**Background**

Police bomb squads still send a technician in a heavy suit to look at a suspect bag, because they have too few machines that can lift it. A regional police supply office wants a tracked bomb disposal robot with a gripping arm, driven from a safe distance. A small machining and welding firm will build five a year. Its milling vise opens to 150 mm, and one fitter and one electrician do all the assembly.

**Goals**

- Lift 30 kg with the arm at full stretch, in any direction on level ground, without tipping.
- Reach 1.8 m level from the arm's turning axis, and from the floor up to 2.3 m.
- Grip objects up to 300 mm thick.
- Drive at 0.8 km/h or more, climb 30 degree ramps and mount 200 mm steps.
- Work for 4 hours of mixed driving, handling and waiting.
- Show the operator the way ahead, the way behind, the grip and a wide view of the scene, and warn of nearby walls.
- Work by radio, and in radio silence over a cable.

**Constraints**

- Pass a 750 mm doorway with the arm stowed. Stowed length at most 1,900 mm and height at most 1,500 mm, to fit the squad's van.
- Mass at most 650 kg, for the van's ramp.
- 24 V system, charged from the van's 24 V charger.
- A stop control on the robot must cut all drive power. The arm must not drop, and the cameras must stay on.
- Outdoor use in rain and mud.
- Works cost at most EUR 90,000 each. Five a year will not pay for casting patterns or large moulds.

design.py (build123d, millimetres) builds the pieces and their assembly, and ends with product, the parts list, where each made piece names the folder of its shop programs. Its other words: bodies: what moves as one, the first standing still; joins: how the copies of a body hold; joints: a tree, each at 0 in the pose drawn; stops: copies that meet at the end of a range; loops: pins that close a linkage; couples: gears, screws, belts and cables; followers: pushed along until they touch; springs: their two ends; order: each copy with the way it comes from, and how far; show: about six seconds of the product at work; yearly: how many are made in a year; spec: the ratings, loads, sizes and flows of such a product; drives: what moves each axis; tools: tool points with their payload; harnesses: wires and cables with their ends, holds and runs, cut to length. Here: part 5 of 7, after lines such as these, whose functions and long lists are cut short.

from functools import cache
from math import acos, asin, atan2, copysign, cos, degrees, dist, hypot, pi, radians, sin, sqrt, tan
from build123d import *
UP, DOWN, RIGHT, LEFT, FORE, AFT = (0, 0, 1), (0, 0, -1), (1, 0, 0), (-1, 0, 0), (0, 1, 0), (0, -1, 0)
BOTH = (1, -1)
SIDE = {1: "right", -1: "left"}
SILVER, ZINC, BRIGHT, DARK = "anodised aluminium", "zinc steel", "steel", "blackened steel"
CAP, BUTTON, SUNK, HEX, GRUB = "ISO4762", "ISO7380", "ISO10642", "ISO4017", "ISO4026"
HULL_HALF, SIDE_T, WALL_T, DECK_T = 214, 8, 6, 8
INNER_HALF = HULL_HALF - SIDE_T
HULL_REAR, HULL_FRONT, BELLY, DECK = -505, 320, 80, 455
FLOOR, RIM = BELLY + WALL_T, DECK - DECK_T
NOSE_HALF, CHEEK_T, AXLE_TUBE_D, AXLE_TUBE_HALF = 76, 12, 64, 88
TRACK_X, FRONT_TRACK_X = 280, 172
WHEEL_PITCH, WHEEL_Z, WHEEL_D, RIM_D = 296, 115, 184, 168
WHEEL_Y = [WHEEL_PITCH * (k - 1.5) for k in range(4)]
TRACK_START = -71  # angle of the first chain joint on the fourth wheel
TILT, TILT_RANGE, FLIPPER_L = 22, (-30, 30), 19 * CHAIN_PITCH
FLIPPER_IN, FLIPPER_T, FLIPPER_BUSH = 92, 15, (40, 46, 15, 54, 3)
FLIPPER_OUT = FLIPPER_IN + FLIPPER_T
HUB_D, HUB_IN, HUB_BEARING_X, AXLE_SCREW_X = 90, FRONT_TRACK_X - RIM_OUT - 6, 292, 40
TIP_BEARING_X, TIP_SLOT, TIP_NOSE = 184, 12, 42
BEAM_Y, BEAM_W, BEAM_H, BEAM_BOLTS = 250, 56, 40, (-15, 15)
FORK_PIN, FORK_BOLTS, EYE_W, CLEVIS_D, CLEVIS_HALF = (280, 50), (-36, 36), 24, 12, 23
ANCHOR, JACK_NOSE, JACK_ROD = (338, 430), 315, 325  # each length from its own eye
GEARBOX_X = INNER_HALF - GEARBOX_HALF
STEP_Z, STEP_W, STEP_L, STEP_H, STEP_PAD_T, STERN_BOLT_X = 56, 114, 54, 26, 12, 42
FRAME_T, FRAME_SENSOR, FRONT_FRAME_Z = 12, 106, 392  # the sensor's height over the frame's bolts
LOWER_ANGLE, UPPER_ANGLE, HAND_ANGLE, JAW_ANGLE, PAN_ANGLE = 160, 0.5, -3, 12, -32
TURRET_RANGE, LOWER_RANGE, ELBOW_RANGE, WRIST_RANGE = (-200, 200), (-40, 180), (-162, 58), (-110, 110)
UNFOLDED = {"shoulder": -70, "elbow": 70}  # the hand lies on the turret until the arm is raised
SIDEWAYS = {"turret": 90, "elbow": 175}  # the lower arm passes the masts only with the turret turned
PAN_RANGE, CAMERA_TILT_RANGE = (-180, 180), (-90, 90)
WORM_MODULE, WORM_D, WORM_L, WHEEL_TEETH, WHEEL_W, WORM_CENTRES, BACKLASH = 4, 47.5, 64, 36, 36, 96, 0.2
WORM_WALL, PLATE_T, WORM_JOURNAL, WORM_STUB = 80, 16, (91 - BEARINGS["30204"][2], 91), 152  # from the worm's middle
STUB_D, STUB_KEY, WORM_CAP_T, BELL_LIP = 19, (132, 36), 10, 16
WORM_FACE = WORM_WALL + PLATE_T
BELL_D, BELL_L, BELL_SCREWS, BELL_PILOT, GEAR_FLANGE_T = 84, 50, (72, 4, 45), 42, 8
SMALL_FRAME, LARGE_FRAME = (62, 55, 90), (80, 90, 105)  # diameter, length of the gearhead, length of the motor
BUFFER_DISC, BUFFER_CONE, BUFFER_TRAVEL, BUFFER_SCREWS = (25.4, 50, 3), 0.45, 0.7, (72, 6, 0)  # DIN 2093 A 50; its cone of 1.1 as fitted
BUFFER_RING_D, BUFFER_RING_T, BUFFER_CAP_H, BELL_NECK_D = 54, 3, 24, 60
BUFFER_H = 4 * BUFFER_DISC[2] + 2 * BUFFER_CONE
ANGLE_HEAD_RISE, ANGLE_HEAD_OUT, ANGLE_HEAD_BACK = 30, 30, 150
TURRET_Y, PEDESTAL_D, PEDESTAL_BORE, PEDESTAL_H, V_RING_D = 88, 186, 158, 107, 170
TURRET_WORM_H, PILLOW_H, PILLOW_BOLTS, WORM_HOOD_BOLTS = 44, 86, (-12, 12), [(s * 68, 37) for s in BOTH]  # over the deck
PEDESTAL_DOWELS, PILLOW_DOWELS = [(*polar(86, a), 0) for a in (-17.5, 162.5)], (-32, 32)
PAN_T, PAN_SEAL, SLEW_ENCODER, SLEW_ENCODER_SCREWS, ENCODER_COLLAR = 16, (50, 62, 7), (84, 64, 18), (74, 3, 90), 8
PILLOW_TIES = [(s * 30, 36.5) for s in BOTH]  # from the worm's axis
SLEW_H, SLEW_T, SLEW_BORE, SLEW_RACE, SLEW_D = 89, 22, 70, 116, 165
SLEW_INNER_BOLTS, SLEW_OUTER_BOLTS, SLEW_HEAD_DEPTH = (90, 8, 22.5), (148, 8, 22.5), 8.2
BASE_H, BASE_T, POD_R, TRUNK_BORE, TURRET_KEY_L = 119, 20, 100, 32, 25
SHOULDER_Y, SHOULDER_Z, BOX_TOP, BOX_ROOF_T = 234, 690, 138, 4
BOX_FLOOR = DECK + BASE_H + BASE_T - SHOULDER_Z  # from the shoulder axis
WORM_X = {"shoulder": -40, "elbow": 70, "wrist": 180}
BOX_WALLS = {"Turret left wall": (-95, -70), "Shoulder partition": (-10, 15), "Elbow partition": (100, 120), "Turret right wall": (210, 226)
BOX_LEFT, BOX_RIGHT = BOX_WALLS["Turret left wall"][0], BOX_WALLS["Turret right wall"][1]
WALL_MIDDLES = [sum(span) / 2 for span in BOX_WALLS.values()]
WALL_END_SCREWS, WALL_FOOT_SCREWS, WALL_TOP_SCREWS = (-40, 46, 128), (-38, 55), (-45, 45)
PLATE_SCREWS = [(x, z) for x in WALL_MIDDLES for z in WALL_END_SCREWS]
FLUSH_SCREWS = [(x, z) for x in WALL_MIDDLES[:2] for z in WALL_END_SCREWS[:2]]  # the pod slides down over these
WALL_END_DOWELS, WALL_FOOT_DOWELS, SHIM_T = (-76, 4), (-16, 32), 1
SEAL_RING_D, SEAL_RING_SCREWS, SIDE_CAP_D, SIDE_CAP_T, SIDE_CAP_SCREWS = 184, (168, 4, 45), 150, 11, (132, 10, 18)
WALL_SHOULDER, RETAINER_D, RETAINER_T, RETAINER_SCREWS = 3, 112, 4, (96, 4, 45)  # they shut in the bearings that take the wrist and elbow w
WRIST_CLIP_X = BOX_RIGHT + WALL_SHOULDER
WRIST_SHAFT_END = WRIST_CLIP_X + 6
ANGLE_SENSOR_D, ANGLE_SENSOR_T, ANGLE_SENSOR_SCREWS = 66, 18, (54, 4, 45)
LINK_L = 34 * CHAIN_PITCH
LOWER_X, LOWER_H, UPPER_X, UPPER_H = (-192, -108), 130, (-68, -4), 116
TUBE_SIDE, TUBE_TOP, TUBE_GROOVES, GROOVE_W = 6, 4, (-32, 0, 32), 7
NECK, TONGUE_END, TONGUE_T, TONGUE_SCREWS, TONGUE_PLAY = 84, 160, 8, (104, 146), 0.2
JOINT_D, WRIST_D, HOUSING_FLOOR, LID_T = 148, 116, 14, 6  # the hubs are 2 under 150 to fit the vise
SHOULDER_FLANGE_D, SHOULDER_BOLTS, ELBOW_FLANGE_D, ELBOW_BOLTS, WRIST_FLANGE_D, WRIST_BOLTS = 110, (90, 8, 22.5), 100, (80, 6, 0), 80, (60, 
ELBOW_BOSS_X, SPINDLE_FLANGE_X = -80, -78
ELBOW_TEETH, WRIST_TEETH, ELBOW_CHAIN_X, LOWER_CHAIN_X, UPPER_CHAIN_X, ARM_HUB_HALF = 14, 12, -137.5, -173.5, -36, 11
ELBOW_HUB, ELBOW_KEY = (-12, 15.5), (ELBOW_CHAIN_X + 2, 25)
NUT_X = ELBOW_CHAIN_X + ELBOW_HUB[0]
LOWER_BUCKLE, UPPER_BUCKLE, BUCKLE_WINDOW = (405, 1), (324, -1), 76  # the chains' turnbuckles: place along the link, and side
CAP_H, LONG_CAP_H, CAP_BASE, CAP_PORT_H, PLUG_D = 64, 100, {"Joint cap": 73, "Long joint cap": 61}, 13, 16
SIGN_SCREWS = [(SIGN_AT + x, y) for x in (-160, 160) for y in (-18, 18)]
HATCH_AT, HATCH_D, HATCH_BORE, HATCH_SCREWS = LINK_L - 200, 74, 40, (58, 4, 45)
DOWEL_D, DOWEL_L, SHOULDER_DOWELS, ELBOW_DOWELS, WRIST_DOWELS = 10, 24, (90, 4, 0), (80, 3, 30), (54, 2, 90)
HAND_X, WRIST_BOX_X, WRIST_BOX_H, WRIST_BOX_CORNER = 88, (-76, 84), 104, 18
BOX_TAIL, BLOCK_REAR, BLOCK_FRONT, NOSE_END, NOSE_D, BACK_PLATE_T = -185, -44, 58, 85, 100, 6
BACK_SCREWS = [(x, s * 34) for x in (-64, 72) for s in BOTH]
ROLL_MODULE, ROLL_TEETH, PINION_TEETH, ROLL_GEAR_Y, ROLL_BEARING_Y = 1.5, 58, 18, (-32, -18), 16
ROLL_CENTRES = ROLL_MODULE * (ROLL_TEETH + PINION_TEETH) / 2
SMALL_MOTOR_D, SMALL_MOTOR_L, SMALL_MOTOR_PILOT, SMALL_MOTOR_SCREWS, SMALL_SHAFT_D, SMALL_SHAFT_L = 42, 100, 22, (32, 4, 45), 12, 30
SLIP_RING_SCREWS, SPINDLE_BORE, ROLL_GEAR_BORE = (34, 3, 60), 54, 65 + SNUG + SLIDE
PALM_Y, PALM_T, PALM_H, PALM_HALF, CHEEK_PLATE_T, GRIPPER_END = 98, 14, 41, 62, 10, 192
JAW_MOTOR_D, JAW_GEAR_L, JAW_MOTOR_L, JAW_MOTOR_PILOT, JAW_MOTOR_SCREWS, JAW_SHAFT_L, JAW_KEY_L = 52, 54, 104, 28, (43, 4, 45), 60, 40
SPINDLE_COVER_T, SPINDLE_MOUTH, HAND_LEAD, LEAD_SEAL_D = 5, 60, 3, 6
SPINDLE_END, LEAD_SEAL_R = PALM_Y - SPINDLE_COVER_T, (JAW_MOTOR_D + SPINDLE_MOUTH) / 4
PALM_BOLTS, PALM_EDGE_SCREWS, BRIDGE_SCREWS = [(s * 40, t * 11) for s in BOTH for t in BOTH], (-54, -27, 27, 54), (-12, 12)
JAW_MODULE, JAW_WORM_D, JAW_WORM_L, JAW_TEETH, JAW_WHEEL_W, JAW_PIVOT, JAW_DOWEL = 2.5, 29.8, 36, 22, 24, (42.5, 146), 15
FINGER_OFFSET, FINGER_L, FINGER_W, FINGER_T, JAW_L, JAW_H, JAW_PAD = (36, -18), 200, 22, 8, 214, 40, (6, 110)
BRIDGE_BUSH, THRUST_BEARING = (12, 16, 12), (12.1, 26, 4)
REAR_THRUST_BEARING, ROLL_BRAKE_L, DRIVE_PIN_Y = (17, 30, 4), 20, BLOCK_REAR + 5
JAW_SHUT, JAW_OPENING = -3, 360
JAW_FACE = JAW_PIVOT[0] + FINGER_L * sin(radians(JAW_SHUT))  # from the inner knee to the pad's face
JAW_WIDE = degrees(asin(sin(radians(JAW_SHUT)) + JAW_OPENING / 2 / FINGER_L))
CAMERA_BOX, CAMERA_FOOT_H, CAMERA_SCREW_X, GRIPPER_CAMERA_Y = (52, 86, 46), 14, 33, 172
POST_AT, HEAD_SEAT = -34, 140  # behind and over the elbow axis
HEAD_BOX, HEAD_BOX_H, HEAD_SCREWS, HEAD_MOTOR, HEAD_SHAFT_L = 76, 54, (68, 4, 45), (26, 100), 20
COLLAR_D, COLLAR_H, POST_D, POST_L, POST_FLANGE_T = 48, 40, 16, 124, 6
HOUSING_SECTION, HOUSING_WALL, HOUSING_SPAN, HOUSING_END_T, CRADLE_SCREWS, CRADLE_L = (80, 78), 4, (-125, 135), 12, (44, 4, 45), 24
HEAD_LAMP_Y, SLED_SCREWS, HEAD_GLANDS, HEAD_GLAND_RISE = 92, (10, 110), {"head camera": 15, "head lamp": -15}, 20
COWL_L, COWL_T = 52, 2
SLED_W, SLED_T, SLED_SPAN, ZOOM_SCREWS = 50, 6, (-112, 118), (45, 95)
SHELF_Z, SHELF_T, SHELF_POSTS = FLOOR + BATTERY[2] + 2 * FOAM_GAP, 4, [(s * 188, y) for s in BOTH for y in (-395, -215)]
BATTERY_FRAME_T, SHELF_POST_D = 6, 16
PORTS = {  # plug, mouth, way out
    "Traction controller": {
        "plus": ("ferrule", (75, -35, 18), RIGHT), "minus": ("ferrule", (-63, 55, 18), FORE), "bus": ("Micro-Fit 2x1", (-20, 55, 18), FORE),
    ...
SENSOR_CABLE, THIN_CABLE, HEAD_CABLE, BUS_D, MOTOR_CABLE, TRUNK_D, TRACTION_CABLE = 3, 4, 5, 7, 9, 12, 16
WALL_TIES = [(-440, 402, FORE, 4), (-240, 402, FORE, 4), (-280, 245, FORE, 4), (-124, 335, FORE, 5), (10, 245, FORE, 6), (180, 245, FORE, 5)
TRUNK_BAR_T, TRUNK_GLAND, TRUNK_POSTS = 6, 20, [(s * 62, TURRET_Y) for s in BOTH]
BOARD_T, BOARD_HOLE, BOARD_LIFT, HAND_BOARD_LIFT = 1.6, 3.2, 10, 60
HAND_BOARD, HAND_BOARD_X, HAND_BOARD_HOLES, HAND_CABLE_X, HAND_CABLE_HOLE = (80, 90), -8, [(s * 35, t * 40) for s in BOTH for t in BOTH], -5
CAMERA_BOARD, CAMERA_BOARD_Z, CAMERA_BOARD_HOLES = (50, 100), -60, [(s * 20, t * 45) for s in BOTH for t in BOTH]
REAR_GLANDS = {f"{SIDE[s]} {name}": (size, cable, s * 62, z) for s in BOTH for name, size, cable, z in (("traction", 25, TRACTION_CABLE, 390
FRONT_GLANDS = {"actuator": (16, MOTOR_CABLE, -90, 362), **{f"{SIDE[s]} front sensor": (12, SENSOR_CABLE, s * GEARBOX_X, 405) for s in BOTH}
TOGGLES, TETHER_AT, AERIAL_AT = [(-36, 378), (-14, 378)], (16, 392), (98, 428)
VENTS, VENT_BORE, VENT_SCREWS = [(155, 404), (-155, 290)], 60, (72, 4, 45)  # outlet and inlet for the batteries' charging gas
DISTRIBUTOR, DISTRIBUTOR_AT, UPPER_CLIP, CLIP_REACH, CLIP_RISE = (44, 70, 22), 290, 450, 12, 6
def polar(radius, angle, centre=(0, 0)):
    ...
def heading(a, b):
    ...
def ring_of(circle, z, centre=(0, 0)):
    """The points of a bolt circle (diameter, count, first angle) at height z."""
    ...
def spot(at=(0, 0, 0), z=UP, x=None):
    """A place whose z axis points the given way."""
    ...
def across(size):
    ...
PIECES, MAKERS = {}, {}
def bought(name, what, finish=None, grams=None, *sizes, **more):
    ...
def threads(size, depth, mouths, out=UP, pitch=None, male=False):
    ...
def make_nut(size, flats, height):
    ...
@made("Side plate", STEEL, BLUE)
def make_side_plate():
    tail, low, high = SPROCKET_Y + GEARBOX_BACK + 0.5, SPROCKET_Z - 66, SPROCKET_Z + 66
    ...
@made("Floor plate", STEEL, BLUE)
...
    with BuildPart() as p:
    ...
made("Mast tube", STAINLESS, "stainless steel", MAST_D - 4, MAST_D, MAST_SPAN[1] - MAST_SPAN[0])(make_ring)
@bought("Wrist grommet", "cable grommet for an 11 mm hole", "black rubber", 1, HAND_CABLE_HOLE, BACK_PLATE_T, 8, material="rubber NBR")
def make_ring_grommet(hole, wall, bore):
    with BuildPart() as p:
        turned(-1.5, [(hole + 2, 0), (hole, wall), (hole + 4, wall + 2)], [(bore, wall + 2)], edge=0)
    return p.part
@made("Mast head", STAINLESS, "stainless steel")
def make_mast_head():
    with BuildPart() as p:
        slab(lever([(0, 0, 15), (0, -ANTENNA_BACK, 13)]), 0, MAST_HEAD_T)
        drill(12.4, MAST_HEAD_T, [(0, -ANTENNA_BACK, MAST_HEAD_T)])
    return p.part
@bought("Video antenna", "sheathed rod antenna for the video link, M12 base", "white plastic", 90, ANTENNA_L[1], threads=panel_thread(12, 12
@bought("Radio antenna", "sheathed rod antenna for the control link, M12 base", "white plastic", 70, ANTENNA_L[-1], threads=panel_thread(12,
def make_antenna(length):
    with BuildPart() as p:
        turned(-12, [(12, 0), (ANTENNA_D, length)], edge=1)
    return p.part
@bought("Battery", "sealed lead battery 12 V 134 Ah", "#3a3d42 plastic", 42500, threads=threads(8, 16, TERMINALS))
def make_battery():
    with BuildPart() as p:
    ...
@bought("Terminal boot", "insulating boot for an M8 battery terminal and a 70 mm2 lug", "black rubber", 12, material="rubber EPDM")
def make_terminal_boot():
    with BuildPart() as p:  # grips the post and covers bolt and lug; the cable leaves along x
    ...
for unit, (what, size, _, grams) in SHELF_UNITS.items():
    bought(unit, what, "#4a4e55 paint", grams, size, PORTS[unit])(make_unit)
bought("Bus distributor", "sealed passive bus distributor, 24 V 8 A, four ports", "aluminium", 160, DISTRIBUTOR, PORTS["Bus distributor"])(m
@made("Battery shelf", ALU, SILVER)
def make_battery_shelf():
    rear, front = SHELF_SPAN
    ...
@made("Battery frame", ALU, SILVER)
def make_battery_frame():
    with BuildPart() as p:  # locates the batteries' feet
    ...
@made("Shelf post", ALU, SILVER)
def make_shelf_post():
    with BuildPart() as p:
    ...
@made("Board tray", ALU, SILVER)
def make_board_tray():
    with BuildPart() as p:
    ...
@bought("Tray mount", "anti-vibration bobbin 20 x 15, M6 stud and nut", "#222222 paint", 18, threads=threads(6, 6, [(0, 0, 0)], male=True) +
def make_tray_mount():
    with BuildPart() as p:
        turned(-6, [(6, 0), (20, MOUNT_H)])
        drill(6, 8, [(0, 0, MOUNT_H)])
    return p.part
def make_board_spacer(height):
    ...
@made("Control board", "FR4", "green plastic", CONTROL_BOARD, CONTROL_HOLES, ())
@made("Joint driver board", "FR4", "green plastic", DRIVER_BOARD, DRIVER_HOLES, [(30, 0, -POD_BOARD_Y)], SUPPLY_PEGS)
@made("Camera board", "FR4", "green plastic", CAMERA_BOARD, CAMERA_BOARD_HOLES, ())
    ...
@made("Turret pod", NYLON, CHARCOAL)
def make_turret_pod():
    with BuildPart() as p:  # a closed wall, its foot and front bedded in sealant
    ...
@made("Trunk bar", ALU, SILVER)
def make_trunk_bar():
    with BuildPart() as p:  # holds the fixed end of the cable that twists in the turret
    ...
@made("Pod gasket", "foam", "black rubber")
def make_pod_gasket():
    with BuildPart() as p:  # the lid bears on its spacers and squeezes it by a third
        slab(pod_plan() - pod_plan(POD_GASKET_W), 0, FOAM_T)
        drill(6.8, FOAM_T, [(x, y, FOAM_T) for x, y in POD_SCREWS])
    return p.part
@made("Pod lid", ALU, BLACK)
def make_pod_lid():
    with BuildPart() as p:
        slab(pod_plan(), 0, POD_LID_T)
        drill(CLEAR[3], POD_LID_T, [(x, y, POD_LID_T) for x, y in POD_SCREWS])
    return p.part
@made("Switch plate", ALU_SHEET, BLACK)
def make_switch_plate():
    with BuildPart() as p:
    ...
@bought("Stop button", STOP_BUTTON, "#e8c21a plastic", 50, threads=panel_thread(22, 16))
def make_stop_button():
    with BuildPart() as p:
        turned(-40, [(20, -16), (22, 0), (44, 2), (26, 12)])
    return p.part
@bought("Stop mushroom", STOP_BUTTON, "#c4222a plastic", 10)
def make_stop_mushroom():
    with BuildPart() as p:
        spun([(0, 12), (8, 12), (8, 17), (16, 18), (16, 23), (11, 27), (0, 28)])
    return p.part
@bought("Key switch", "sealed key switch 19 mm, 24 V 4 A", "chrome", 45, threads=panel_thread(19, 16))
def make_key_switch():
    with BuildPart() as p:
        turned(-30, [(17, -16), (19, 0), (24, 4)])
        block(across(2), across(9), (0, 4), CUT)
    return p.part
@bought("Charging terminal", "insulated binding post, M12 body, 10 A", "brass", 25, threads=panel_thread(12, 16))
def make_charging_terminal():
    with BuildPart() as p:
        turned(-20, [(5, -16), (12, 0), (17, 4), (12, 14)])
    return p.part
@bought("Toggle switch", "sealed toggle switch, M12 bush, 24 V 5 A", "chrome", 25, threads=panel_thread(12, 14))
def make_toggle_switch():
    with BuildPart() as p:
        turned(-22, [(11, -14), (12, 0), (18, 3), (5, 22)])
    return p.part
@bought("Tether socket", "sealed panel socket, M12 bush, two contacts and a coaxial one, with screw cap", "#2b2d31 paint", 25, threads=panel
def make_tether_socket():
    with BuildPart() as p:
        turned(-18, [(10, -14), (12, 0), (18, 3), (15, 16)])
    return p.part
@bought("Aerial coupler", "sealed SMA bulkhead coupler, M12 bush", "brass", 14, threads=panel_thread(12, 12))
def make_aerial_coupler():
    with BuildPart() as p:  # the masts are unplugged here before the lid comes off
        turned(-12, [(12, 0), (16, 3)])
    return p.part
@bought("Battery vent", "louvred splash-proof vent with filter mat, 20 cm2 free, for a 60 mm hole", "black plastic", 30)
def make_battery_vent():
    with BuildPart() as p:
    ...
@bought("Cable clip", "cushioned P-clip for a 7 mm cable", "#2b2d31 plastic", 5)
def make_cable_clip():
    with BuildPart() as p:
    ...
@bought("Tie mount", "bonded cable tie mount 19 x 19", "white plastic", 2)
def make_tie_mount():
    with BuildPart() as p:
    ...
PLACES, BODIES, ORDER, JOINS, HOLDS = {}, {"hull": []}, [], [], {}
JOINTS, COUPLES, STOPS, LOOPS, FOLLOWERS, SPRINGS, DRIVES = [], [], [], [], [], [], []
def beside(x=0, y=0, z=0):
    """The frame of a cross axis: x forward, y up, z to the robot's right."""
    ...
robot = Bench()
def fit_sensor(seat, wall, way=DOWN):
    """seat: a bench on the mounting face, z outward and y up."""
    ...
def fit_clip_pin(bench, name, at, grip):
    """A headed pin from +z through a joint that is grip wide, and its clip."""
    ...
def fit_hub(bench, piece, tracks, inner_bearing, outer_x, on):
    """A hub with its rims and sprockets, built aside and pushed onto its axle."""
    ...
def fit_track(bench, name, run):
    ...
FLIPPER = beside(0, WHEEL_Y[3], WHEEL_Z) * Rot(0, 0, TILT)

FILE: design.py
def fit_front_tracks(drive_sprockets):
    flipper = robot.at(FLIPPER, "front frame")
    flipper.hinge("front tilt", "hull", range=[limit - TILT for limit in TILT_RANGE])
    frame = flipper.aside()
    frame.put("Cross beam", Pos(BEAM_Y, 0))
    frame.put("Actuator fork", spot((BEAM_Y, BEAM_H / 2, 0), FORE), FORE)
    frame.screws(CAP, 10, 30, [(BEAM_Y + y, BEAM_H / 2 + 12, x) for y in BEAM_BOLTS for x in FORK_BOLTS], FORE)
    for side in BOTH:
        half = frame.at(spot(z=(0, 0, side)))
        half.bush(FLIPPER_BUSH, FLIPPER_IN, DOWN, half.put("Front arm", FLIPPER_IN, UP))
        half.screws(CAP, 10, 35, [(BEAM_Y + y, 0, FLIPPER_OUT) for y in BEAM_BOLTS])
    flipper.fit(frame, "front frame", RIGHT, 120)

    line = robot.at(beside(0, *ANCHOR) * Rot(0, 0, heading(ANCHOR, ROD_EYE)), "tilt actuator")
    ram = line.at(Pos(ACTUATOR_L, 0), "tilt rod")
    unit = line.step([line.copy("Tilt actuator case"), ram.copy("Tilt actuator rod")], FORE, 80)
    fit_clip_pin(robot.at(beside(0, *ANCHOR)), "Clevis pin", (0, 0), 2 * CLEVIS_HALF)
    fit_clip_pin(flipper, "Clevis pin", FORK_PIN, 2 * CLEVIS_HALF)
    line.hinge("actuator swing", "hull")
    JOINTS.append({"name": "actuator stroke", "type": "slide", "on": line.body, "moves": ram.body, "at": line.point((200, 0, 0)), "axis": line.way(RIGHT)})
    LOOPS.append({"between": [ram.body, flipper.body], "at": ram.point(), "axis": RIGHT})
    DRIVES.append({"joint": "front tilt", "by": unit, "rated": 1300, "peak": 1370, "speed": 3, "brake": True})  # its screw locks itself

    for side in BOTH:
        name, outward = SIDE[side], spot(z=(0, 0, side))
        stub = robot.at(beside(0, WHEEL_Y[3], WHEEL_Z) * outward)
        stub.put("Front axle", 0, UP, 120)
        stub.screws(CAP, 10, 25, [(AXLE_TUBE_D / 2 - 3, 0, AXLE_SCREW_X)], RIGHT)
        root = robot.at(beside(0, WHEEL_Y[3], WHEEL_Z) * Rot(0, 0, TRACK_START), name + " wheel 4")
        root.at(Pos(0, 0, side * HULL_HALF)).hinge(root.body, "hull")
        inner, outer = fit_hub(root.at(outward), "Front hub", (FRONT_TRACK_X, TRACK_X), "6007", HUB_BEARING_X, "hull")

        end = flipper.at(Pos(FLIPPER_L, 0) * outward)
        end.put("Tip axle", 0, UP)
        end.screws(CAP, 6, 50, [(TIP_NOSE, 0, FLIPPER_IN + FLIPPER_T / 2)], RIGHT)  # tensions the front track
        end.washers(20, [(0, 0, FLIPPER_IN)], DOWN)
        bought("Thin nut M20", "ISO4035 M20x1.5", ZINC, None, 20, 30, 10)(make_nut)
        end.put("Thin nut M20", spot((0, 0, FLIPPER_IN - 3), DOWN), DOWN, 20)
        tip = flipper.at(Pos(FLIPPER_L, 0), name + " tip wheel")
        tip.at(Pos(0, 0, side * FRONT_TRACK_X)).hinge(tip.body, flipper.body)
        idler, = fit_hub(tip.at(outward), "Tip hub", (FRONT_TRACK_X,), "6205", TIP_BEARING_X, flipper.body)

        short = fit_track(flipper.at(Pos(0, 0, side * FRONT_TRACK_X)), "Front track chain", FRONT_RUN)
        long = fit_track(robot.at(beside(side * TRACK_X)), "Main track chain", MAIN_RUN)
        COUPLES.append({"follows": root.body, "drive": name + " sprocket", "between": [outer, drive_sprockets[side]], "belt": long})
        COUPLES.append({"follows": tip.body, "drive": root.body, "between": [idler, inner], "belt": short})


def fit_front_sensors():
    for side in BOTH:
        seat = robot.at(spot((side * GEARBOX_X, HULL_FRONT, FRONT_FRAME_Z), FORE, LEFT))
        portal = seat.aside()
        portal.put("Sensor frame")
        SENSORS[side, "front"] = fit_sensor(portal.at(Pos(0, FRAME_SENSOR, FRAME_T)), FRAME_T)
        seat.fit(portal, SIDE[side] + " front sensor", UP, 30)
        seat.screws(CAP, 8, 16, [(s * STERN_BOLT_X, 0, -WALL_T) for s in BOTH], DOWN, [(0, 0, -80)])


SENSORS = {}


SHOULDER = beside(0, SHOULDER_Y, SHOULDER_Z)
LOWER_ARM = SHOULDER * Rot(0, 0, LOWER_ANGLE)
ELBOW = LOWER_ARM * Pos(LINK_L, 0) * Rot(0, 0, -LOWER_ANGLE)
UPPER_ARM = ELBOW * Rot(0, 0, UPPER_ANGLE)
WRIST = UPPER_ARM * Pos(LINK_L, 0) * Rot(0, 0, HAND_ANGLE - UPPER_ANGLE)
# Rated torque, torque at the driver's current limit, degrees a second. Gearheads pass 85%, worms 45%, the elbow's chain and bushes 90%, the wrist's 83%.
RATINGS = {"turret": (310, 400, 15), "shoulder": (1050, 1370, 8), "elbow": (590, 770, 10), "wrist": (360, 470, 15)}
UNDER_WORMS = [(0, 0, 50), (0, -160, 0)]
ANGLE_SENSORS, MOTOR_TAILS = {}, {}


def worm_phase(mesh_angle, teeth):
    """How far a worm is turned when its +x looks at a wheel whose point of mesh is mesh_angle past the first tooth."""
    return Rot(0, 0, mesh_angle * teeth)


def fit_worm_drive(seat, axis, worm):
    """Bearings, springs, cap, bell and gearmotor. seat: amid the worm, z toward the motor, y up."""
    (bench, copy), frame = worm, GEARMOTORS[axis][2]
    large = frame == LARGE_FRAME
    packing = {"Buffer ring": WORM_FACE, "Buffer spring pack": WORM_FACE + BUFFER_RING_T,
               "Buffer washer": WORM_FACE + BUFFER_RING_T + BUFFER_H} if large else {"Disc spring": WORM_JOURNAL[1]}
    for s in (-1, 1):
        seat.bearing("30204", min(s * z for z in WORM_JOURNAL), (0, 0, s), (bench.body, copy), (seat.body, None))
        for piece, z in packing.items():
            seat.put(piece, spot((0, 0, s * z), (0, 0, s)), (0, 0, s), 65 if s > 0 else 40)
    end = seat.at(spot((0, 0, -WORM_FACE), DOWN))
    end.put("Buffer cap" if large else "Worm cap", 0, UP, 20)
    end.screws(CAP, 6, 25 if large else 20, ring_of(BUFFER_SCREWS, 12) if large else ring_of(BELL_SCREWS, WORM_CAP_T))
    end.put("Grease nipple", BUFFER_CAP_H if large else WORM_CAP_T, UP, 7)
    seat.put("Large motor bell" if large else "Motor bell", WORM_FACE, UP, 60)
    bench.key(STUB_D, *STUB_KEY, copy, [(4, 0, 0), (0, 0, BELL_L)])
    if large:
        seat.screws(CAP, 6, 25, ring_of(BUFFER_SCREWS, WORM_FACE + 12), way=[(0, 0, 70)])
    flange, name = seat.at(Pos(0, 0, WORM_FACE + BELL_L)), axis.title()
    can = spot((-74, ANGLE_HEAD_RISE, ANGLE_HEAD_OUT), LEFT, AFT) if axis == "turret" else Pos(0, 0, frame[1])
    tail = flange.at(can * Pos(0, 0, MAKERS[f"{name} motor"][1][1]))
    unit = flange.step([flange.copy(f"{name} gearhead"), bench.copy(f"{name} gearmotor shaft", WORM_FACE + BELL_L), flange.copy(f"{name} motor", can), tail.copy(f"{name} brake and encoder")], UP, 50)
    for bolt in flange_screws(frame):
        flange.screws(CAP, 6, 20 if large else 70, [bolt], UP, UP if axis == "turret" else [(0, 0, 28 if large else 72), (bolt[0] * (0.1 if large else 0.7), 0, 0), (0, 120, 0)])
    bench.hinge(bench.body, seat.body)
    DRIVES.append({"joint": axis, "by": unit[:2], **dict(zip(("rated", "peak", "speed"), RATINGS[axis])), "brake": True, **{"elbow": {"with": "shoulder"}, "wrist": {"with": "elbow"}}.get(axis, {})})
    MOTOR_TAILS[axis] = tail


def fit_angle_sensor(seat, name, shaft, gap, piece="Angle sensor"):
    """seat: on the lid, z outward; shaft: (body, copy) whose end lies gap below it."""
    end = seat.at(Pos(0, 0, -gap), shaft[0])
    end.put("Sensor magnet", -3, UP, glue=end.put("Magnet cup", 0, UP, glue=shaft[1]))
    ANGLE_SENSORS[name] = seat.put(piece, 0, UP)
    seat.screws(CAP, 4, 12, ring_of(ANGLE_SENSOR_SCREWS, 6))


def build_turret_deck():
    deck = robot.aside()
    fit_tie(deck, "trunk fork", deck.put("Turret deck", RIM), (TRUNK_POSTS[0][0], 0, RIM), DOWN, FORE, TRUNK_D)
    deck.step([deck.copy("Shelf post", Pos(x, y, RIM - SHELF_Z + FLOOR)) for x, y in TRUNK_POSTS], DOWN)
    deck.screws(SUNK, 8, 20, [(x, y, DECK) for x, y in TRUNK_POSTS])
    bar = deck.at(Pos(0, 0, RIM - SHELF_Z + FLOOR + BATTERY_FRAME_T))
    bar.put("Trunk bar", -TRUNK_BAR_T, DOWN)
    bar.screws(CAP, 8, 16, [(x, y, -TRUNK_BAR_T) for x, y in TRUNK_POSTS], DOWN)
    bar.gland("trunk foot", TRUNK_GLAND, TRUNK_D, (0, TURRET_Y, 0), UP)
    centre = deck.at(Pos(0, TURRET_Y, DECK))
    column = centre.aside()
    rotor = column.at(body="turret")
    pedestal = column.put("Pedestal")
    column.step([column.copy("Slewing ring outer", SLEW_H), rotor.copy("Slewing ring inner", SLEW_H)], UP)
    column.screws(CAP, 6, 30, ring_of(SLEW_OUTER_BOLTS, SLEW_H + SLEW_T - 7))
    spindle = rotor.put("Turret spindle", 0, UP, 100)
    rotor.key(50, TURRET_WORM_H, TURRET_KEY_L, spindle)
    wheel = rotor.put("Worm wheel", TURRET_WORM_H, DOWN, 90)
    rotor.circlip(50, TURRET_WORM_H - WHEEL_W / 2 - 2, DOWN, spindle)
    column.put("Turret V-ring", PEDESTAL_H, UP, press=pedestal)  # stretched on by a tenth, and drawn as it then sits
    floor = column.aside()
    floor.put("Pedestal seal", PAN_T - PAN_SEAL[2], UP, press=floor.put("Pedestal floor", press=pedestal))
    column.fit(floor, "pedestal floor", DOWN)
    column.step([column.copy("Turret encoder", -SLEW_ENCODER[2]), rotor.copy("Turret encoder hub", -SLEW_ENCODER[2])], DOWN)
    rotor.screws(GRUB, 4, 6, [(25 + 6, 0, ENCODER_SET_SCREW[2] - SLEW_ENCODER[2])], RIGHT)
    column.screws(CAP, 4, 25, ring_of(SLEW_ENCODER_SCREWS, -SLEW_ENCODER[2]), DOWN)
    column.dowels(8, 20, [(x, y, -DECK_T) for x, y, _ in PEDESTAL_DOWELS], DOWN, pedestal)
    deck.fit(column, "pedestal", UP)
    deck.dowels(DOWEL_D, 16, [(x, y, RIM) for x, y in UNDER_DECK_DOWELS], UP, "Turret deck-1")
    rotor.at(Pos(0, 0, SLEW_H + SLEW_T / 2)).hinge("turret", "hull", range=TURRET_RANGE)

    seat = deck.at(beside(0, TURRET_WORM_Y, DECK + TURRET_WORM_H))
    screw = seat.at(Rot(0, 0, 180), "turret worm")
    worm = screw.put("Worm", 0, LEFT, 50)
    for x, way in ((-WORM_FACE, DOWN), (WORM_WALL, UP)):
        seat.put("Worm pillow", x, [(0, 9, 0), (0, 0, 80 * way[2])])
    deck.screws(CAP, 8, 20, [(x, y, RIM) for x, y in UNDER_DECK_M8], DOWN)
    deck.put("Worm hood", Pos(0, TURRET_WORM_Y, DECK), UP, 130)
    for s in BOTH:
        seat.screws(CAP, 6, 25, [(y, z, s * WORM_FACE) for y, z in PILLOW_TIES], (0, 0, s))
    deck.screws(CAP, 6, 20, [(x, y, RIM) for x, y in UNDER_DECK_M6], DOWN)
    COUPLES.append({"follows": screw.body, "drive": "turret", "ratio": WHEEL_TEETH, "between": [worm, wheel]})
    return deck, (robot.at(seat.frame), "turret", (robot.at(screw.frame, screw.body), worm))


def fit_turret():
    """The box is built from left to right, round the three coaxial shafts."""
    turret = robot.at(body="turret").aside()
    turret.put("Turret base", Pos(0, TURRET_Y, DECK + BASE_H))
    box = turret.at(SHOULDER)
    outer = turret.at(LOWER_ARM, "lower arm")
    middle = box.at(Rot(0, 0, UPPER_ANGLE), "elbow tube")
    inner = box.at(Rot(0, 0, HAND_ANGLE), "wrist shaft")
    half, wheels = WHEEL_W / 2, {}

    def fix_wall(name, way, travel=40):
        wall, x = box.put(name, 0, way, travel), sum(BOX_WALLS[name]) / 2
        if x in WALL_MIDDLES[:2]:
            turret.dowels(DOWEL_D, DOWEL_L, [(x, SHOULDER_Y + y, SHOULDER_Z + BOX_FLOOR - DOWEL_L / 2) for y in WALL_FOOT_DOWELS], [(0, 0, -35)], wall)
        box.screws(CAP, 8, 30, [(y, BOX_FLOOR - BASE_T + 8.5, x) for y in WALL_FOOT_SCREWS], AFT)
        return wall

    wall = fix_wall("Turret left wall", FORE)
    box.bearing("32914", BOX_LEFT, DOWN, (outer.body, None), (box.body, wall))
    ring = box.put("Shoulder seal ring", spot((0, 0, BOX_LEFT), DOWN), DOWN)
    box.screws(CAP, 6, 16, ring_of(SEAL_RING_SCREWS, BOX_LEFT - 5.5), DOWN)
    box.put("Shoulder seal", BOX_LEFT - 12, DOWN, press=ring)
    tube = outer.put("Shoulder tube", 0, DOWN, 150)
    for x, way in zip(SHOULDER_TUBE_X, (DOWN, UP)):
        outer.bush((50, 56, TUBE_BUSH_L), x, way, tube)
    x = WORM_X["shoulder"]
    outer.put("Shoulder spacer", x - half - 17, UP, 110)
    outer.put("Shoulder shim", x - half - SHIM_T, UP, 100)
    outer.key(70, x, WHEEL_W, tube)
    wheels["shoulder"] = outer.put("Shoulder worm wheel", x, UP, 100)
    outer.put("Shoulder shim", x + half, UP, 60)
    outer.put("Shoulder spacer", x + half + SHIM_T, UP, 60)
    wall = fix_wall("Shoulder partition", UP, 50)
    box.bearing("32914", SHOULDER_NUT_X - 20, UP, (outer.body, None), (box.body, wall))
    outer.lock_nut(70, SHOULDER_NUT_X, UP)

    elbow_tube, x = middle.put("Elbow tube", 0, DOWN, 260), WORM_X["elbow"]
    middle.bush((30, 34, TUBE_BUSH_L - 1, 42, 1.3), ELBOW_TUBE_X[0], DOWN, elbow_tube)
    middle.bush((30, 34, TUBE_BUSH_L), ELBOW_TUBE_X[1], UP, elbow_tube)
    middle.circlip(50, x - half - 2, UP, elbow_tube)
    middle.key(50, x, WHEEL_W, elbow_tube)
    wheels["elbow"] = middle.put("Worm wheel", x, UP, 90)
    middle.put("Elbow spacer", x + half, UP, 50)
    wall = fix_wall("Elbow partition", UP)
    box.bearing("6010", ELBOW_CLIP_X - 16, UP, (middle.body, None), (box.body, wall))
    middle.circlip(50, ELBOW_CLIP_X, UP, elbow_tube)
    box.put("Bearing retainer", ELBOW_CLIP_X, UP)
    box.screws(CAP, 5, 12, ring_of(RETAINER_SCREWS, ELBOW_CLIP_X + RETAINER_T))

    wrist_shaft, x = inner.put("Wrist drive shaft", 0, DOWN, 400), WORM_X["wrist"]
    inner.circlip(30, x - half - 1.5, UP, wrist_shaft)
    inner.key(30, x, WHEEL_W, wrist_shaft)
    wheels["wrist"] = inner.put("Wrist worm wheel", x, UP, 80)
    inner.put("Wrist wheel spacer", x + half, UP)
    wall = box.put("Turret right wall", 0, UP)
    box.bearing("6206", WRIST_CLIP_X - 16, UP, (inner.body, None), (box.body, wall))
    inner.circlip(30, WRIST_CLIP_X, UP, wrist_shaft)
    box.put("Turret side cap", BOX_RIGHT, UP)
    box.screws(CAP, 6, 20, ring_of(SIDE_CAP_SCREWS, BOX_RIGHT + SIDE_CAP_T))
    fit_angle_sensor(box.at(spot((0, 0, BOX_RIGHT + SIDE_CAP_T), UP, LEFT)), "turret side", (inner.body, wrist_shaft), BOX_RIGHT + SIDE_CAP_T - WRIST_SHAFT_END, "Sealed angle sensor")

    seats, worms = {}, {}
    for (axis, x), angle, drive in zip(WORM_X.items(), (LOWER_ANGLE, UPPER_ANGLE, HAND_ANGLE), ("shoulder", "elbow tube", "wrist shaft")):
        seats[axis] = spot((x, SHOULDER_Y, SHOULDER_Z + WORM_CENTRES), AFT)
        screw = turret.at(seats[axis] * Rot(0, 0, -90) * worm_phase(90 - angle, WHEEL_TEETH), axis + " worm")
        worms[axis] = screw, screw.copy("Worm")
        turret.step([worms[axis][1]], UP, 80)
        COUPLES.append({"follows": screw.body, "drive": drive, "ratio": -WHEEL_TEETH, "between": [worms[axis][1], wheels[axis]]})
    for s, y, plate in ((1, WORM_FACE, "Turret face plate"), (-1, -WORM_WALL, "Turret back plate")):
        flush, = MAKERS[plate][1]
        turret.put(plate, spot((0, SHOULDER_Y + y, SHOULDER_Z), AFT), (0, s, 0), 80)
        face = turret.at(spot((0, SHOULDER_Y + s * WORM_FACE, SHOULDER_Z), AFT))
        for name, x in zip(BOX_WALLS, WALL_MIDDLES):
            face.dowels(DOWEL_D, DOWEL_L, [(x, z, min(0, s * DOWEL_L)) for z in WALL_END_DOWELS], (0, 0, -s), name + "-1")
        box.screws(CAP, 8, 30, [(s * WORM_FACE, z, x) for x, z in PLATE_SCREWS if (x, z) not in flush], (s, 0, 0))
    box.screws(SUNK, 8, 30, [(-WORM_FACE, z, x) for x, z in FLUSH_SCREWS], LEFT)
    roof = turret.at(Pos(0, SHOULDER_Y, SHOULDER_Z + BOX_TOP))
    roof.put("Turret roof", 0, UP)
    roof.screws(BUTTON, 5, 12, ROOF_SCREWS)

    fitted = robot.at(body="turret")
    fitted.fit(turret, "turret box", UP, 40)
    fitted.screws(CAP, 8, 40, ring_of(SLEW_INNER_BOLTS, DECK + BASE_H + BASE_T - SLEW_HEAD_DEPTH, (0, TURRET_Y)), way=UNDER_WORMS)
    fit_pod(fitted.at(Pos(0, TURRET_Y, DECK + BASE_H + BASE_T)))
    for axis in WORM_X:
        fit_worm_drive(fitted.at(seats[axis]), axis, (robot.at(worms[axis][0].frame, axis + " worm"), worms[axis][1]))
    outer.at(Pos(0, 0, WORM_X["shoulder"])).hinge("shoulder", "turret", range=[limit - LOWER_ANGLE for limit in LOWER_RANGE], after=SIDEWAYS)
    middle.at(Pos(0, 0, ELBOW_CLIP_X)).hinge(middle.body, "turret")
    inner.at(Pos(0, 0, BOX_RIGHT)).hinge(inner.body, "turret")
    return elbow_tube, wrist_shaft


def build_link(bench, names, faces, height, root_floor, spare=()):
    """A tube between two housings; root_floor is the side on which the first has its floor."""
    link, width = bench.aside(), faces[1] - faces[0]
    link.put(names[0], faces[0])
    root = link.put(names[1], spot((0, 0, faces[root_floor > 0]), (0, 0, -root_floor)), LEFT, 90)
    end = link.put(names[2], spot((LINK_L, 0, faces[1]), DOWN, LEFT), RIGHT, 90)
    for s in BOTH:
        link.screws(BUTTON, 6, 12, [(x, y, faces[0] + z) for x, y, z in tube_screws(width, height, s) if (x, y, z) not in spare], (0, s, 0))
    return link, root, end


def fit_arm_sprocket(bench, name, x, way, shaft):
    bore = MAKERS[name][1][1]
    bench.key(bore, *(ELBOW_KEY if bore == 50 else (x, 2 * ARM_HUB_HALF)), shaft)
    return bench.put(name, x, way, 70)


def close_joint(seat, lid, cap, name, shaft):
    """seat: on the housing's rim, z outward, x along the link."""
    seat.put(lid, 0, UP)
    fit_angle_sensor(seat.at(Pos(0, 0, LID_T)), name, shaft, 3 - TONGUE_PLAY)
    dome = seat.put(cap, LID_T, UP)
    seat.put("Cable plug", beside(CAP_BASE[cap] - 4, 0, LID_T + CAP_PORT_H), RIGHT, 12, press=dome)
    if cap == "Joint cap":
        seat.put("Cable plug", LID_T + CAP_H - 3, UP, 12, press=dome)
    seat.screws(CAP, 5, 20, lid_screws(JOINT_D, LID_T + 4))

def fit_arm(elbow_tube, wrist_shaft):
    lower, upper = robot.at(LOWER_ARM, "lower arm"), robot.at(UPPER_ARM, "upper arm")
    middle, inner = robot.at(SHOULDER * Rot(0, 0, UPPER_ANGLE), "elbow tube"), robot.at(SHOULDER * Rot(0, 0, HAND_ANGLE), "wrist shaft")
    lay, wrist = robot.at(ELBOW * Rot(0, 0, HAND_ANGLE), "lay shaft"), robot.at(WRIST, "hand")
    rim, clip_x = TUBE_SIDE + TONGUE_PLAY, LOWER_CHAIN_X - ARM_HUB_HALF - 1.5

    link, _, housing = build_link(lower, ("Lower arm tube", "Lower arm root", "Elbow housing"), LOWER_X, LOWER_H, 1)
    link.put("Sign plate", LOWER_X[0] - 2, DOWN)
    link.screws(BUTTON, 4, 8, [(x, y, LOWER_X[0] - 2) for x, y in SIGN_SCREWS], DOWN)
    lower.fit(link, "lower arm", DOWN, 100)
    lower.dowels(DOWEL_D, DOWEL_L, ring_of(SHOULDER_DOWELS, LOWER_X[1] - DOWEL_L / 2), DOWN, "Shoulder tube-1")
    lower.screws(CAP, 8, 16, ring_of(SHOULDER_BOLTS, LOWER_X[1] - HOUSING_FLOOR + 8.2), DOWN)
    middle.circlip(50, ELBOW_CHAIN_X + ELBOW_HUB[1], DOWN, elbow_tube)
    driver = fit_arm_sprocket(middle, "Elbow sprocket", ELBOW_CHAIN_X, DOWN, elbow_tube)
    middle.lock_nut(50, NUT_X, DOWN)

    upper.bearing("32010", ELBOW_BOSS_X - 20, UP, (upper.body, None), (lower.body, housing), 90)
    spindle = upper.put("Elbow spindle", 0, UP, 90)
    upper.put("Elbow shim", ELBOW_BOSS_X - 20 - 2 * SHIM_T, DOWN, 100)
    upper.bearing("32010", LOWER_X[1] - HOUSING_FLOOR, DOWN, (upper.body, None), (lower.body, housing), 90)
    driven = fit_arm_sprocket(upper, "Elbow sprocket", ELBOW_CHAIN_X, DOWN, spindle)
    upper.lock_nut(50, NUT_X, DOWN)
    upper.bush((30, 34, TUBE_BUSH_L - 1, 42, 1.3), ELBOW_TUBE_X[0], DOWN, spindle)
    upper.bush((30, 34, TUBE_BUSH_L), SPINDLE_END_X, UP, spindle)
    COUPLES.append({"follows": middle.body, "drive": "elbow", "between": [driver, driven], "belt": lower.put("Elbow chain", ELBOW_CHAIN_X, "threaded")})

    link, root, housing = build_link(upper, ("Upper arm tube", "Upper arm root", "Wrist housing"), UPPER_X, UPPER_H, -1, tongue_screws(UPPER_W, UPPER_H, 1))
    link.put("Elbow seal", spot((0, 0, ELBOW_BOSS_X + 6), DOWN), DOWN, press=root)
    upper.fit(link, "upper arm", UP, 60)
    upper.dowels(DOWEL_D, DOWEL_L, ring_of(ELBOW_DOWELS, SPINDLE_FLANGE_X), UP, spindle)
    upper.screws(CAP, 8, 16, ring_of(ELBOW_BOLTS, UPPER_X[0] + HOUSING_FLOOR - 8.2))
    shaft = lay.put("Lay shaft", 0, UP, 200)
    driver, driven = (fit_arm_sprocket(bench, "Wrist sprocket", LOWER_CHAIN_X, DOWN, on) for bench, on in ((inner, wrist_shaft), (lay, shaft)))
    inner.circlip(30, clip_x, DOWN, wrist_shaft)
    lay.circlip(30, clip_x, DOWN, shaft)
    COUPLES.append({"follows": inner.body, "drive": lay.body, "between": [driver, driven], "belt": lower.put("Lower wrist chain", LOWER_CHAIN_X, "threaded")})
    driver = fit_arm_sprocket(lay, "Wrist sprocket", UPPER_CHAIN_X, UP, shaft)
    lay.circlip(30, UPPER_CHAIN_X + ARM_HUB_HALF, UP, shaft)

    end, spindle = upper.at(spot((LINK_L, 0, UPPER_X[0] + rim), DOWN, LEFT)), "Wrist spindle-1"
    wrist.bearing("6006", UPPER_X[1] - 13, UP, (wrist.body, None), (upper.body, housing))
    wrist.fit(build_hand(), "hand", UP, 90)
    wrist.put("Wrist spacer", UPPER_CHAIN_X + ARM_HUB_HALF, DOWN, 60)
    driven = fit_arm_sprocket(wrist, "Wrist sprocket", UPPER_CHAIN_X, DOWN, spindle)
    wrist.put("Wrist spacer", UPPER_CHAIN_X - ARM_HUB_HALF - 8, DOWN)
    COUPLES.append({"follows": lay.body, "drive": "wrist", "between": [driver, driven], "belt": upper.put("Upper wrist chain", UPPER_CHAIN_X, "threaded")})
    lid = end.put("Wrist lid", 0, UP)
    end.screws(CAP, 5, 16, lid_screws(WRIST_D, rim))
    wrist.bearing("6006", UPPER_X[0], DOWN, (wrist.body, None), (upper.body, lid))
    wrist.circlip(30, UPPER_X[0] - 1.5, DOWN, spindle)
    wrist.put("Cable plug", UPPER_X[0] - 1, DOWN, 12, press=spindle)
    hatch = upper.at(spot((HATCH_AT, 0, UPPER_X[0]), DOWN))
    hatch.put("Chain hatch", 0, UP)
    hatch.screws(CAP, 4, 10, ring_of(HATCH_SCREWS, 4))
    for name, cover in (("Lower", lower.at(Pos(0, 0, LOWER_X[0]) * buckle_seat(LOWER_W, LOWER_H, LOWER_BUCKLE))), ("Upper", upper.at(Pos(0, 0, UPPER_X[0]) * buckle_seat(UPPER_W, UPPER_H, UPPER_BUCKLE)))):
        cover.put(name + " buckle cover", 0, UP, 5)
        cover.screws(BUTTON, 4, 6, [(x, 0, 2) for x in across(BUCKLE_WINDOW + 16)])

    close_joint(lower.at(spot((0, 0, LOWER_X[0] + rim), DOWN)), "Lower arm lid", "Joint cap", "shoulder", (inner.body, wrist_shaft))
    close_joint(lower.at(spot((LINK_L, 0, LOWER_X[0] + rim), DOWN, LEFT)), "Lower arm lid", "Joint cap", "elbow left", (lay.body, shaft))
    close_joint(upper.at(Pos(0, 0, UPPER_X[1] - rim)), "Upper arm lid", "Long joint cap", "elbow right", (lay.body, shaft))
    upper.at(Pos(0, 0, LOWER_X[1])).hinge("elbow", lower.body, range=[limit + LOWER_ANGLE - UPPER_ANGLE for limit in ELBOW_RANGE])
    lay.at(Pos(0, 0, LOWER_X[1])).hinge(lay.body, upper.body)
    wrist.at(Pos(0, 0, UPPER_CHAIN_X)).hinge("wrist", upper.body, range=[limit + UPPER_ANGLE - HAND_ANGLE for limit in WRIST_RANGE], after=UNFOLDED)


HAND = WRIST * spot((0, 0, HAND_X), FORE, UP)  # x right, y ahead, z up
ALONG = spot(z=FORE)  # turns a piece's z along y
CAMERAS = {}


def fit_camera(seat, name, length):
    """seat: under the camera's foot, y along its view."""
    CAMERAS[name] = seat.step([seat.copy("Camera"), seat.copy("Camera lens")], UP, 20)[0]
    seat.screws(CAP, 4, length, [(s * CAMERA_SCREW_X, 0, 4) for s in BOTH])


def fit_lamp(seat, wall):
    seat.put("Lamp", 0, UP, 12)
    bought("Nut M6", "ISO4032 M6", "stainless steel", None, 6, 10, 5.2)(make_nut)
    seat.put("Nut M6", spot((0, 0, -wall), DOWN), [(0, 0, -10), (0, 50, 0)])

def fit_finger(gripper, side, worm):
    """The left finger is the right one turned over about the roll axis."""
    half, name = gripper.at(Rot(0, 90 - 90 * side, 0)), SIDE[side]
    swing, layers = Rot(0, 0, 90 - JAW_ANGLE), (JAW_WHEEL_W / 2, -JAW_WHEEL_W / 2 - FINGER_T)
    knee = polar(FINGER_L, 90 - JAW_ANGLE, JAW_PIVOT)
    driven = half.at(Pos(*JAW_PIVOT) * swing, name + " finger").aside()
    piece = "Jaw wheel" if side > 0 else "Offset jaw wheel"
    wheel = driven.put(piece, Rot(0, 0, -MAKERS[piece][1][0]))
    dowel, = driven.dowels(8, 40, [(JAW_DOWEL, 0, -20)], UP, wheel)
    for z, way in zip(layers, (UP, DOWN)):
        driven.put("Driven finger link", z, way, press=dowel)
    half.fit(driven, driven.body, RIGHT, 90)
    fit_clip_pin(half, "Finger root pin", JAW_PIVOT, PALM_H + 2 * CHEEK_PLATE_T)
    outer = half.at(Pos(*OUTER_PIVOT) * swing, name + " outer link").aside()
    outer.put("Finger spacer", Pos(FINGER_L / 2, 0, -JAW_WHEEL_W / 2))
    for z, way in zip(layers, (UP, DOWN)):
        outer.put("Outer finger link", z, way)
        outer.screws(BUTTON, 6, 16, [(FINGER_L / 2, 0, way[2] * (JAW_WHEEL_W / 2 + FINGER_T))], way)
    half.fit(outer, outer.body, RIGHT, 40)
    fit_clip_pin(half, "Finger root pin", OUTER_PIVOT, PALM_H + 2 * CHEEK_PLATE_T)
    jaw = half.at(Pos(*knee), name + " jaw")
    blade = jaw.put("Jaw", 0, FORE, 60)
    for at in ((0, 0), FINGER_OFFSET):
        fit_clip_pin(jaw, "Finger knee pin", at, JAW_WHEEL_W + 2 * FINGER_T)
    jaw.put("Jaw pad", spot((JAW_PAD[0] - JAW_FACE, JAW_L - 4 - JAW_PAD[1] / 2, 0), LEFT), LEFT, 10, glue=blade)

    joint = "jaws" if side > 0 else "left finger"
    half.at(spot((*JAW_PIVOT, 0), DOWN), driven.body).hinge(joint, gripper.body, **({"range": [JAW_SHUT - JAW_ANGLE, JAW_WIDE - JAW_ANGLE]} if side > 0 else {}))
    half.at(spot((*OUTER_PIVOT, 0), DOWN), outer.body).hinge(outer.body, gripper.body)
    jaw.hinge(jaw.body, driven.body)
    LOOPS.append({"between": [outer.body, jaw.body], "at": jaw.point((*FINGER_OFFSET, 0)), "axis": jaw.way(UP)})
    COUPLES.append({"follows": "jaw worm", "drive": joint, "ratio": -JAW_TEETH, "between": [worm, wheel]} if side > 0 else
                   {"follows": joint, "drive": "jaw worm", "ratio": -1 / JAW_TEETH, "between": [wheel, worm]})


def build_gripper():
    gripper = robot.at(HAND, "gripper").aside()
    axial = gripper.at(ALONG)
    screw = axial.at(worm_phase(-90 - JAW_ANGLE, JAW_TEETH), "jaw worm")
    cover = axial.put("Spindle cover", SPINDLE_END)
    seal = axial.at(Pos(0, -LEAD_SEAL_R, SPINDLE_END))
    HOLDS["lead seal"] = {"by": seal.put("Lead seal", 0, UP, 12, press=cover), "at": seal.point((0, 0, SPINDLE_COVER_T / 2)), "along": seal.way(UP)}
    motor = axial.step([axial.copy("Jaw motor", SPINDLE_END), screw.copy("Jaw motor shaft", SPINDLE_END)], DOWN, 70)
    axial.screws(SUNK, 5, 12, ring_of(JAW_MOTOR_SCREWS, PALM_Y))
    spindle = axial.put("Roll spindle", 0, DOWN, 110)
    axial.put("Gripper palm", PALM_Y, UP, 60)
    axial.screws(CAP, 6, 20, [(x, y, PALM_Y + PALM_T - 6) for x, y in PALM_BOLTS])
    axial.put("Rear thrust bearing", JAW_PIVOT[1] + JAW_WORM_BACK - REAR_THRUST_BEARING[2], UP, 50)
    worm = screw.put("Jaw worm", JAW_PIVOT[1], UP, 50)
    screw.dowels(SMALL_SHAFT_D, 36, [(0, 0, SPINDLE_END + JAW_SHAFT_L + 0.3)], UP, worm)  # the worm's front journal
    axial.put("Thrust bearing", JAW_PIVOT[1] + JAW_WORM_NECK, UP)
    bridge = axial.aside()
    bridge.bush(BRIDGE_BUSH, GRIPPER_END - PALM_T, DOWN, bridge.put("Worm bridge", GRIPPER_END - PALM_T))
    axial.fit(bridge, "worm bridge", UP, 20)
    for z, s in ((PALM_H / 2, 1), (-PALM_H / 2 - CHEEK_PLATE_T, -1)):
        gripper.put("Gripper plate", z, FORE, 100)
        gripper.screws(BUTTON, 6, 20, [(x, y, s * (PALM_H / 2 + CHEEK_PLATE_T)) for x, y in GRIPPER_SCREWS], (0, 0, s))
    for side in BOTH:
        fit_finger(gripper, side, worm)
    axial.at(beside(-32.3, 0, DRIVE_PIN_Y)).dowels(3, 8, [(0, 0, 0)], DOWN, spindle)
    fit_camera(gripper.at(Pos(0, GRIPPER_CAMERA_Y, PALM_H / 2 + CHEEK_PLATE_T)), "gripper", 12)
    screw.at(Pos(0, 0, JAW_PIVOT[1])).hinge(screw.body, gripper.body)
    DRIVES.append({"joint": "jaws", "by": motor, "rated": 200, "peak": 330, "speed": 3.8, "brake": True})  # both fingers together; the worm locks itself
    return gripper, spindle


def build_hand():
    hand = robot.at(body="hand").aside()
    axial, wrist = hand.at(HAND * ALONG), hand.at(WRIST)
    roll = axial.at(body="gripper")
    block_copy = axial.put("Wrist block")
    wrist.dowels(DOWEL_D, DOWEL_L, ring_of(WRIST_DOWELS, HAND_X + WRIST_BOX_X[0] - DOWEL_L / 2), DOWN, block_copy)
    wrist.put("Wrist spindle", 0, DOWN)
    wrist.screws(CAP, 8, 16, ring_of(WRIST_BOLTS, UPPER_X[1] + 2 + 8.2), DOWN)
    gripper, spindle = build_gripper()
    for y, way in ((NOSE_END - 10, UP), (ROLL_BEARING_Y, DOWN)):
        axial.bearing("6813", y, way, (roll.body, spindle), (hand.body, block_copy), 80)
    axial.fit(gripper, "gripper", UP, 140)
    roll.key(65, -10, 32, spindle)
    gear = roll.put("Roll gear", 0, DOWN, 70)
    roll.circlip(65, ROLL_GEAR_Y[0] - 2.5, DOWN, spindle)

    face = BLOCK_REAR - BACK_PLATE_T
    back = axial.aside()
    rotor = back.at(Pos(ROLL_CENTRES, 0) * Rot(0, 0, 180 / PINION_TEETH), "roll pinion")
    back.put("Wrist back plate", face)
    back.put("Wrist grommet", Pos(HAND_CABLE_X, 0, face), UP, 12)
    motor = back.step([back.copy("Roll motor", Pos(ROLL_CENTRES, 0, face)), rotor.copy("Roll motor shaft", face)], DOWN)
    back.screws(SUNK, 4, 12, ring_of(SMALL_MOTOR_SCREWS, BLOCK_REAR, (ROLL_CENTRES, 0)))
    pinion = rotor.put("Roll pinion", 0, UP)
    rotor.screws(GRUB, 5, 5, [(-SMALL_SHAFT_D / 2 - 5, 0, ROLL_GEAR_Y[0] - 5)], LEFT)
    back.step([back.copy("Slip ring stator", face), back.at(body=roll.body).copy("Slip ring rotor", face)], DOWN)
    back.screws(CAP, 4, 8, ring_of(SLIP_RING_SCREWS, face - 3), DOWN)
    back.at(body=roll.body).put("Slip ring driver", BLOCK_REAR + 2, UP, glue="Slip ring rotor-1")
    fit_board(back.at(spot((HAND_BOARD_X, 0, face), DOWN)), "Hand driver board", HAND_BOARD_HOLES, HAND_BOARD_LIFT)
    axial.fit(back, "wrist back", DOWN, 40)
    axial.put("Wrist cover", 0, DOWN, 130)
    axial.screws(CAP, 5, 25, [(x, y, face - 8) for x, y in BACK_SCREWS], DOWN)
    for name, place in (("Wrist top plate", Pos(0, 0, WRIST_BOX_H / 2)), ("Wrist side plate", spot((WRIST_BOX_X[1], 0, 0), RIGHT, DOWN))):
        seat = hand.at(HAND * place)
        seat.put(name, 0, UP)
        seat.screws(BUTTON, 4, 10, [(x, y, 4) for x, y in MAKERS[name][1][1]])

    roll.at(Pos(0, 0, BLOCK_FRONT)).hinge("roll", hand.body)
    rotor.at(Pos(0, 0, face)).hinge(rotor.body, hand.body)
    COUPLES.append({"follows": rotor.body, "drive": "roll", "ratio": -ROLL_TEETH / PINION_TEETH, "between": [pinion, gear]})
    DRIVES.append({"joint": "roll", "by": motor, "rated": 50, "peak": 75, "speed": 30, "brake": True})
    return hand


POST = UPPER_ARM * spot((POST_AT, HEAD_SEAT, UPPER_CHAIN_X), FORE)  # x ahead, y left, z up
PAN = POST * Pos(0, 0, HEAD_BOX_H) * Rot(0, 0, PAN_ANGLE)
TILT_DRIVE = PAN * spot((0, -HEAD_BOX_H / 2, HEAD_SHAFT_L + POST_L + HEAD_BOX / 2), FORE, LEFT)
HEAD_CAMERA = TILT_DRIVE * spot((0, 0, HEAD_BOX_H + CRADLE_L + HOUSING_SECTION[0] / 2), LEFT, DOWN)


def fit_camera_head():
    mount = robot.at(body="upper arm").aside()
    post, pan, tilt = mount.at(POST), robot.at(PAN, "camera post"), robot.at(TILT_DRIVE * Pos(0, 0, HEAD_BOX_H), "camera head")
    mount.put("Head bracket", UPPER_ARM * Pos(0, 0, UPPER_CHAIN_X))
    lower = post.step([post.copy("Head drive"), pan.copy("Head drive shaft")], UP)
    post.screws(CAP, 5, 16, ring_of(HEAD_SCREWS, -10), DOWN)
    arm = robot.at(UPPER_ARM, "upper arm")
    arm.fit(mount, "pan drive", FORE, 30)
    arm.screws(CAP, 6, 20, [(x, y + BRACKET_FOOT_T, UPPER_X[0] + z) for x, y, z in tongue_screws(UPPER_W, UPPER_H, 1)], FORE)
    pan.put("Post collar", 0, UP)
    pan.put("Camera post", HEAD_SHAFT_L, UP)
    pan.screws(GRUB, 6, 16, [(POST_D / 2 - 1 + 16, 0, z) for z in COLLAR_SCREWS], RIGHT)
    drive = robot.at(TILT_DRIVE, pan.body)
    upper = drive.step([drive.copy("Head drive"), tilt.copy("Head drive shaft")], FORE)
    for x, y, z in HEAD_SIDE_HOLES:
        drive.screws(CAP, 4, 12, [(x, y - POST_FLANGE_T, z)], AFT, [(0, -16, 0), (0, 0, 8 * (z - HEAD_BOX_H / 2))])

    head = robot.at(body=tilt.body).aside()
    case, cradle, (wide, high) = head.at(HEAD_CAMERA), head.at(tilt.frame), HOUSING_SECTION
    case.put("Camera housing")
    fit_lamp(case.at(spot((-wide / 2, 16, HEAD_LAMP_Y), LEFT, AFT)), HOUSING_WALL)
    inside = case.aside()
    sled = inside.at(spot((0, high / 2 - HOUSING_WALL, 0), AFT))
    sled.put("Camera sled")
    inside.put("Zoom camera", 0, AFT)
    sled.screws(SUNK, 4, 12, [(0, y, 0) for y in ZOOM_SCREWS], DOWN)
    fit_board(sled.at(Pos(0, CAMERA_BOARD_Z, SLED_T)), "Camera board", CAMERA_BOARD_HOLES)
    case.fit(inside, "camera sled", DOWN, 260)
    case.screws(BUTTON, 4, 8, [(0, high / 2, z) for z in SLED_SCREWS], FORE)
    front = case.put("Camera front", HOUSING_SPAN[1], UP)
    case.put("Camera window", HOUSING_SPAN[1] + HOUSING_END_T - 8, UP, glue=front)
    case.put("Camera back", spot((0, 0, HOUSING_SPAN[0]), DOWN), DOWN)
    for name, x in HEAD_GLANDS.items():
        case.gland(name, 12, HEAD_CABLE if name == "head camera" else THIN_CABLE, (x, -HEAD_GLAND_RISE, HOUSING_SPAN[0] - HOUSING_END_T), DOWN)
    case.put("Camera cowl", 0, DOWN, 80)
    for s in BOTH:
        case.screws(BUTTON, 3, 10, [(s * (wide / 2 + lap), 0, z) for z, lap in zip(HOUSING_END_SCREWS, (COWL_T, 0))], (s, 0, 0))
    cradle.put("Camera cradle", 0, DOWN)
    cradle.screws(CAP, 4, 10, ring_of(CRADLE_SCREWS, CRADLE_L - 6), DOWN)
    tilt.fit(head, "camera head", UP, 30)
    tilt.screws(GRUB, 6, 10, [(17, 0, 10)], RIGHT)
    pan.hinge("pan", "upper arm", range=[limit - PAN_ANGLE for limit in PAN_RANGE])
    tilt.hinge("camera tilt", pan.body, range=CAMERA_TILT_RANGE)
    # These two have self-locking worms in place of brakes
    DRIVES.extend({"joint": joint, "by": unit, "rated": 3, "peak": 6, "speed": speed, "brake": True} for joint, unit, speed in (("pan", lower, 40), ("camera tilt", upper, 30)))


def fit_spacers(seat, holes, lift):
    spacer = f"Board spacer M3x{lift}"
    bought(spacer, f"hexagon spacer M3 x {lift}, male and female", "brass", lift / 5, lift, threads=threads(3, 6, [(0, 0, 0)], male=True) + threads(3, 7, [(0, 0, lift)]))(make_board_spacer)
    seat.step([seat.copy(spacer, Pos(*hole)) for hole in holes], UP, 10)


def fit_board(seat, name, holes, lift=BOARD_LIFT, spare=(), way=None):
    fit_spacers(seat, holes, lift)
    seat.put(name, lift, UP)
    seat.screws(CAP, 3, 6, [(x, y, lift + BOARD_T) for x, y in holes if (x, y) not in spare], way=way)


def fit_panel_part(seat, names, size, wall):
    """A part that goes through a wall from +z and is held by its ring nut."""
    seat.step([seat.copy(name) for name in names], UP, 50)
    bought(f"Panel nut M{size}", f"panel nut M{size} x 1", ZINC, size / 5, size, size + 4, 3, threads=threads(size, 3, [(0, 0, 3)], pitch=1))(make_nut)
    seat.put(f"Panel nut M{size}", -wall - 3, DOWN, 40)


def fit_tie(bench, name, wall, at, out, along, bundle):
    seat = bench.at(spot(at, out, along))
    HOLDS[name] = {"tie": seat.put("Tie mount", 0, UP, 10, glue=wall), "at": seat.point((0, 0, 6.3 + bundle / 2)), "along": seat.way(RIGHT)}


def fit_clip(seat, name):
    """seat: x along the cable, which passes on its +y side."""
    HOLDS[name] = {"by": seat.put("Cable clip", 0, UP, 10), "at": seat.point((0, CLIP_REACH, CLIP_RISE)), "along": seat.way(RIGHT)}
    seat.screws(BUTTON, 4, 6, [(0, 0, 2)])


def fit_wall_parts():
    for side, wall in ((1, "Side plate-1"), (-1, "Side plate-2")):
        for k, (y, z, along, bundle) in enumerate(WALL_TIES, 1):
            fit_tie(robot, f"{SIDE[side]} wall {k}", wall, (side * INNER_HALF, y, z), (-side, 0, 0), along, bundle)
    for name, (size, cable, x, z) in REAR_GLANDS.items():
        robot.gland(name, size, cable, (x, HULL_REAR, z), AFT)
    for name, (size, cable, x, z) in FRONT_GLANDS.items():
        robot.gland(name, size, cable, (x, HULL_FRONT, z), FORE)
    for x, z in VENTS:
        vent = robot.at(spot((x, HULL_REAR, z), AFT))
        vent.put("Battery vent", 0, UP, 12)
        vent.screws(BUTTON, 4, 8, ring_of(VENT_SCREWS, 3))
    for name, (x, z) in [*(("Toggle switch", at) for at in TOGGLES), ("Tether socket", TETHER_AT), *(("Aerial coupler", (s * AERIAL_AT[0], AERIAL_AT[1])) for s in BOTH)]:
        fit_panel_part(robot.at(spot((x, HULL_REAR, z), AFT)), [name], 12, WALL_T)
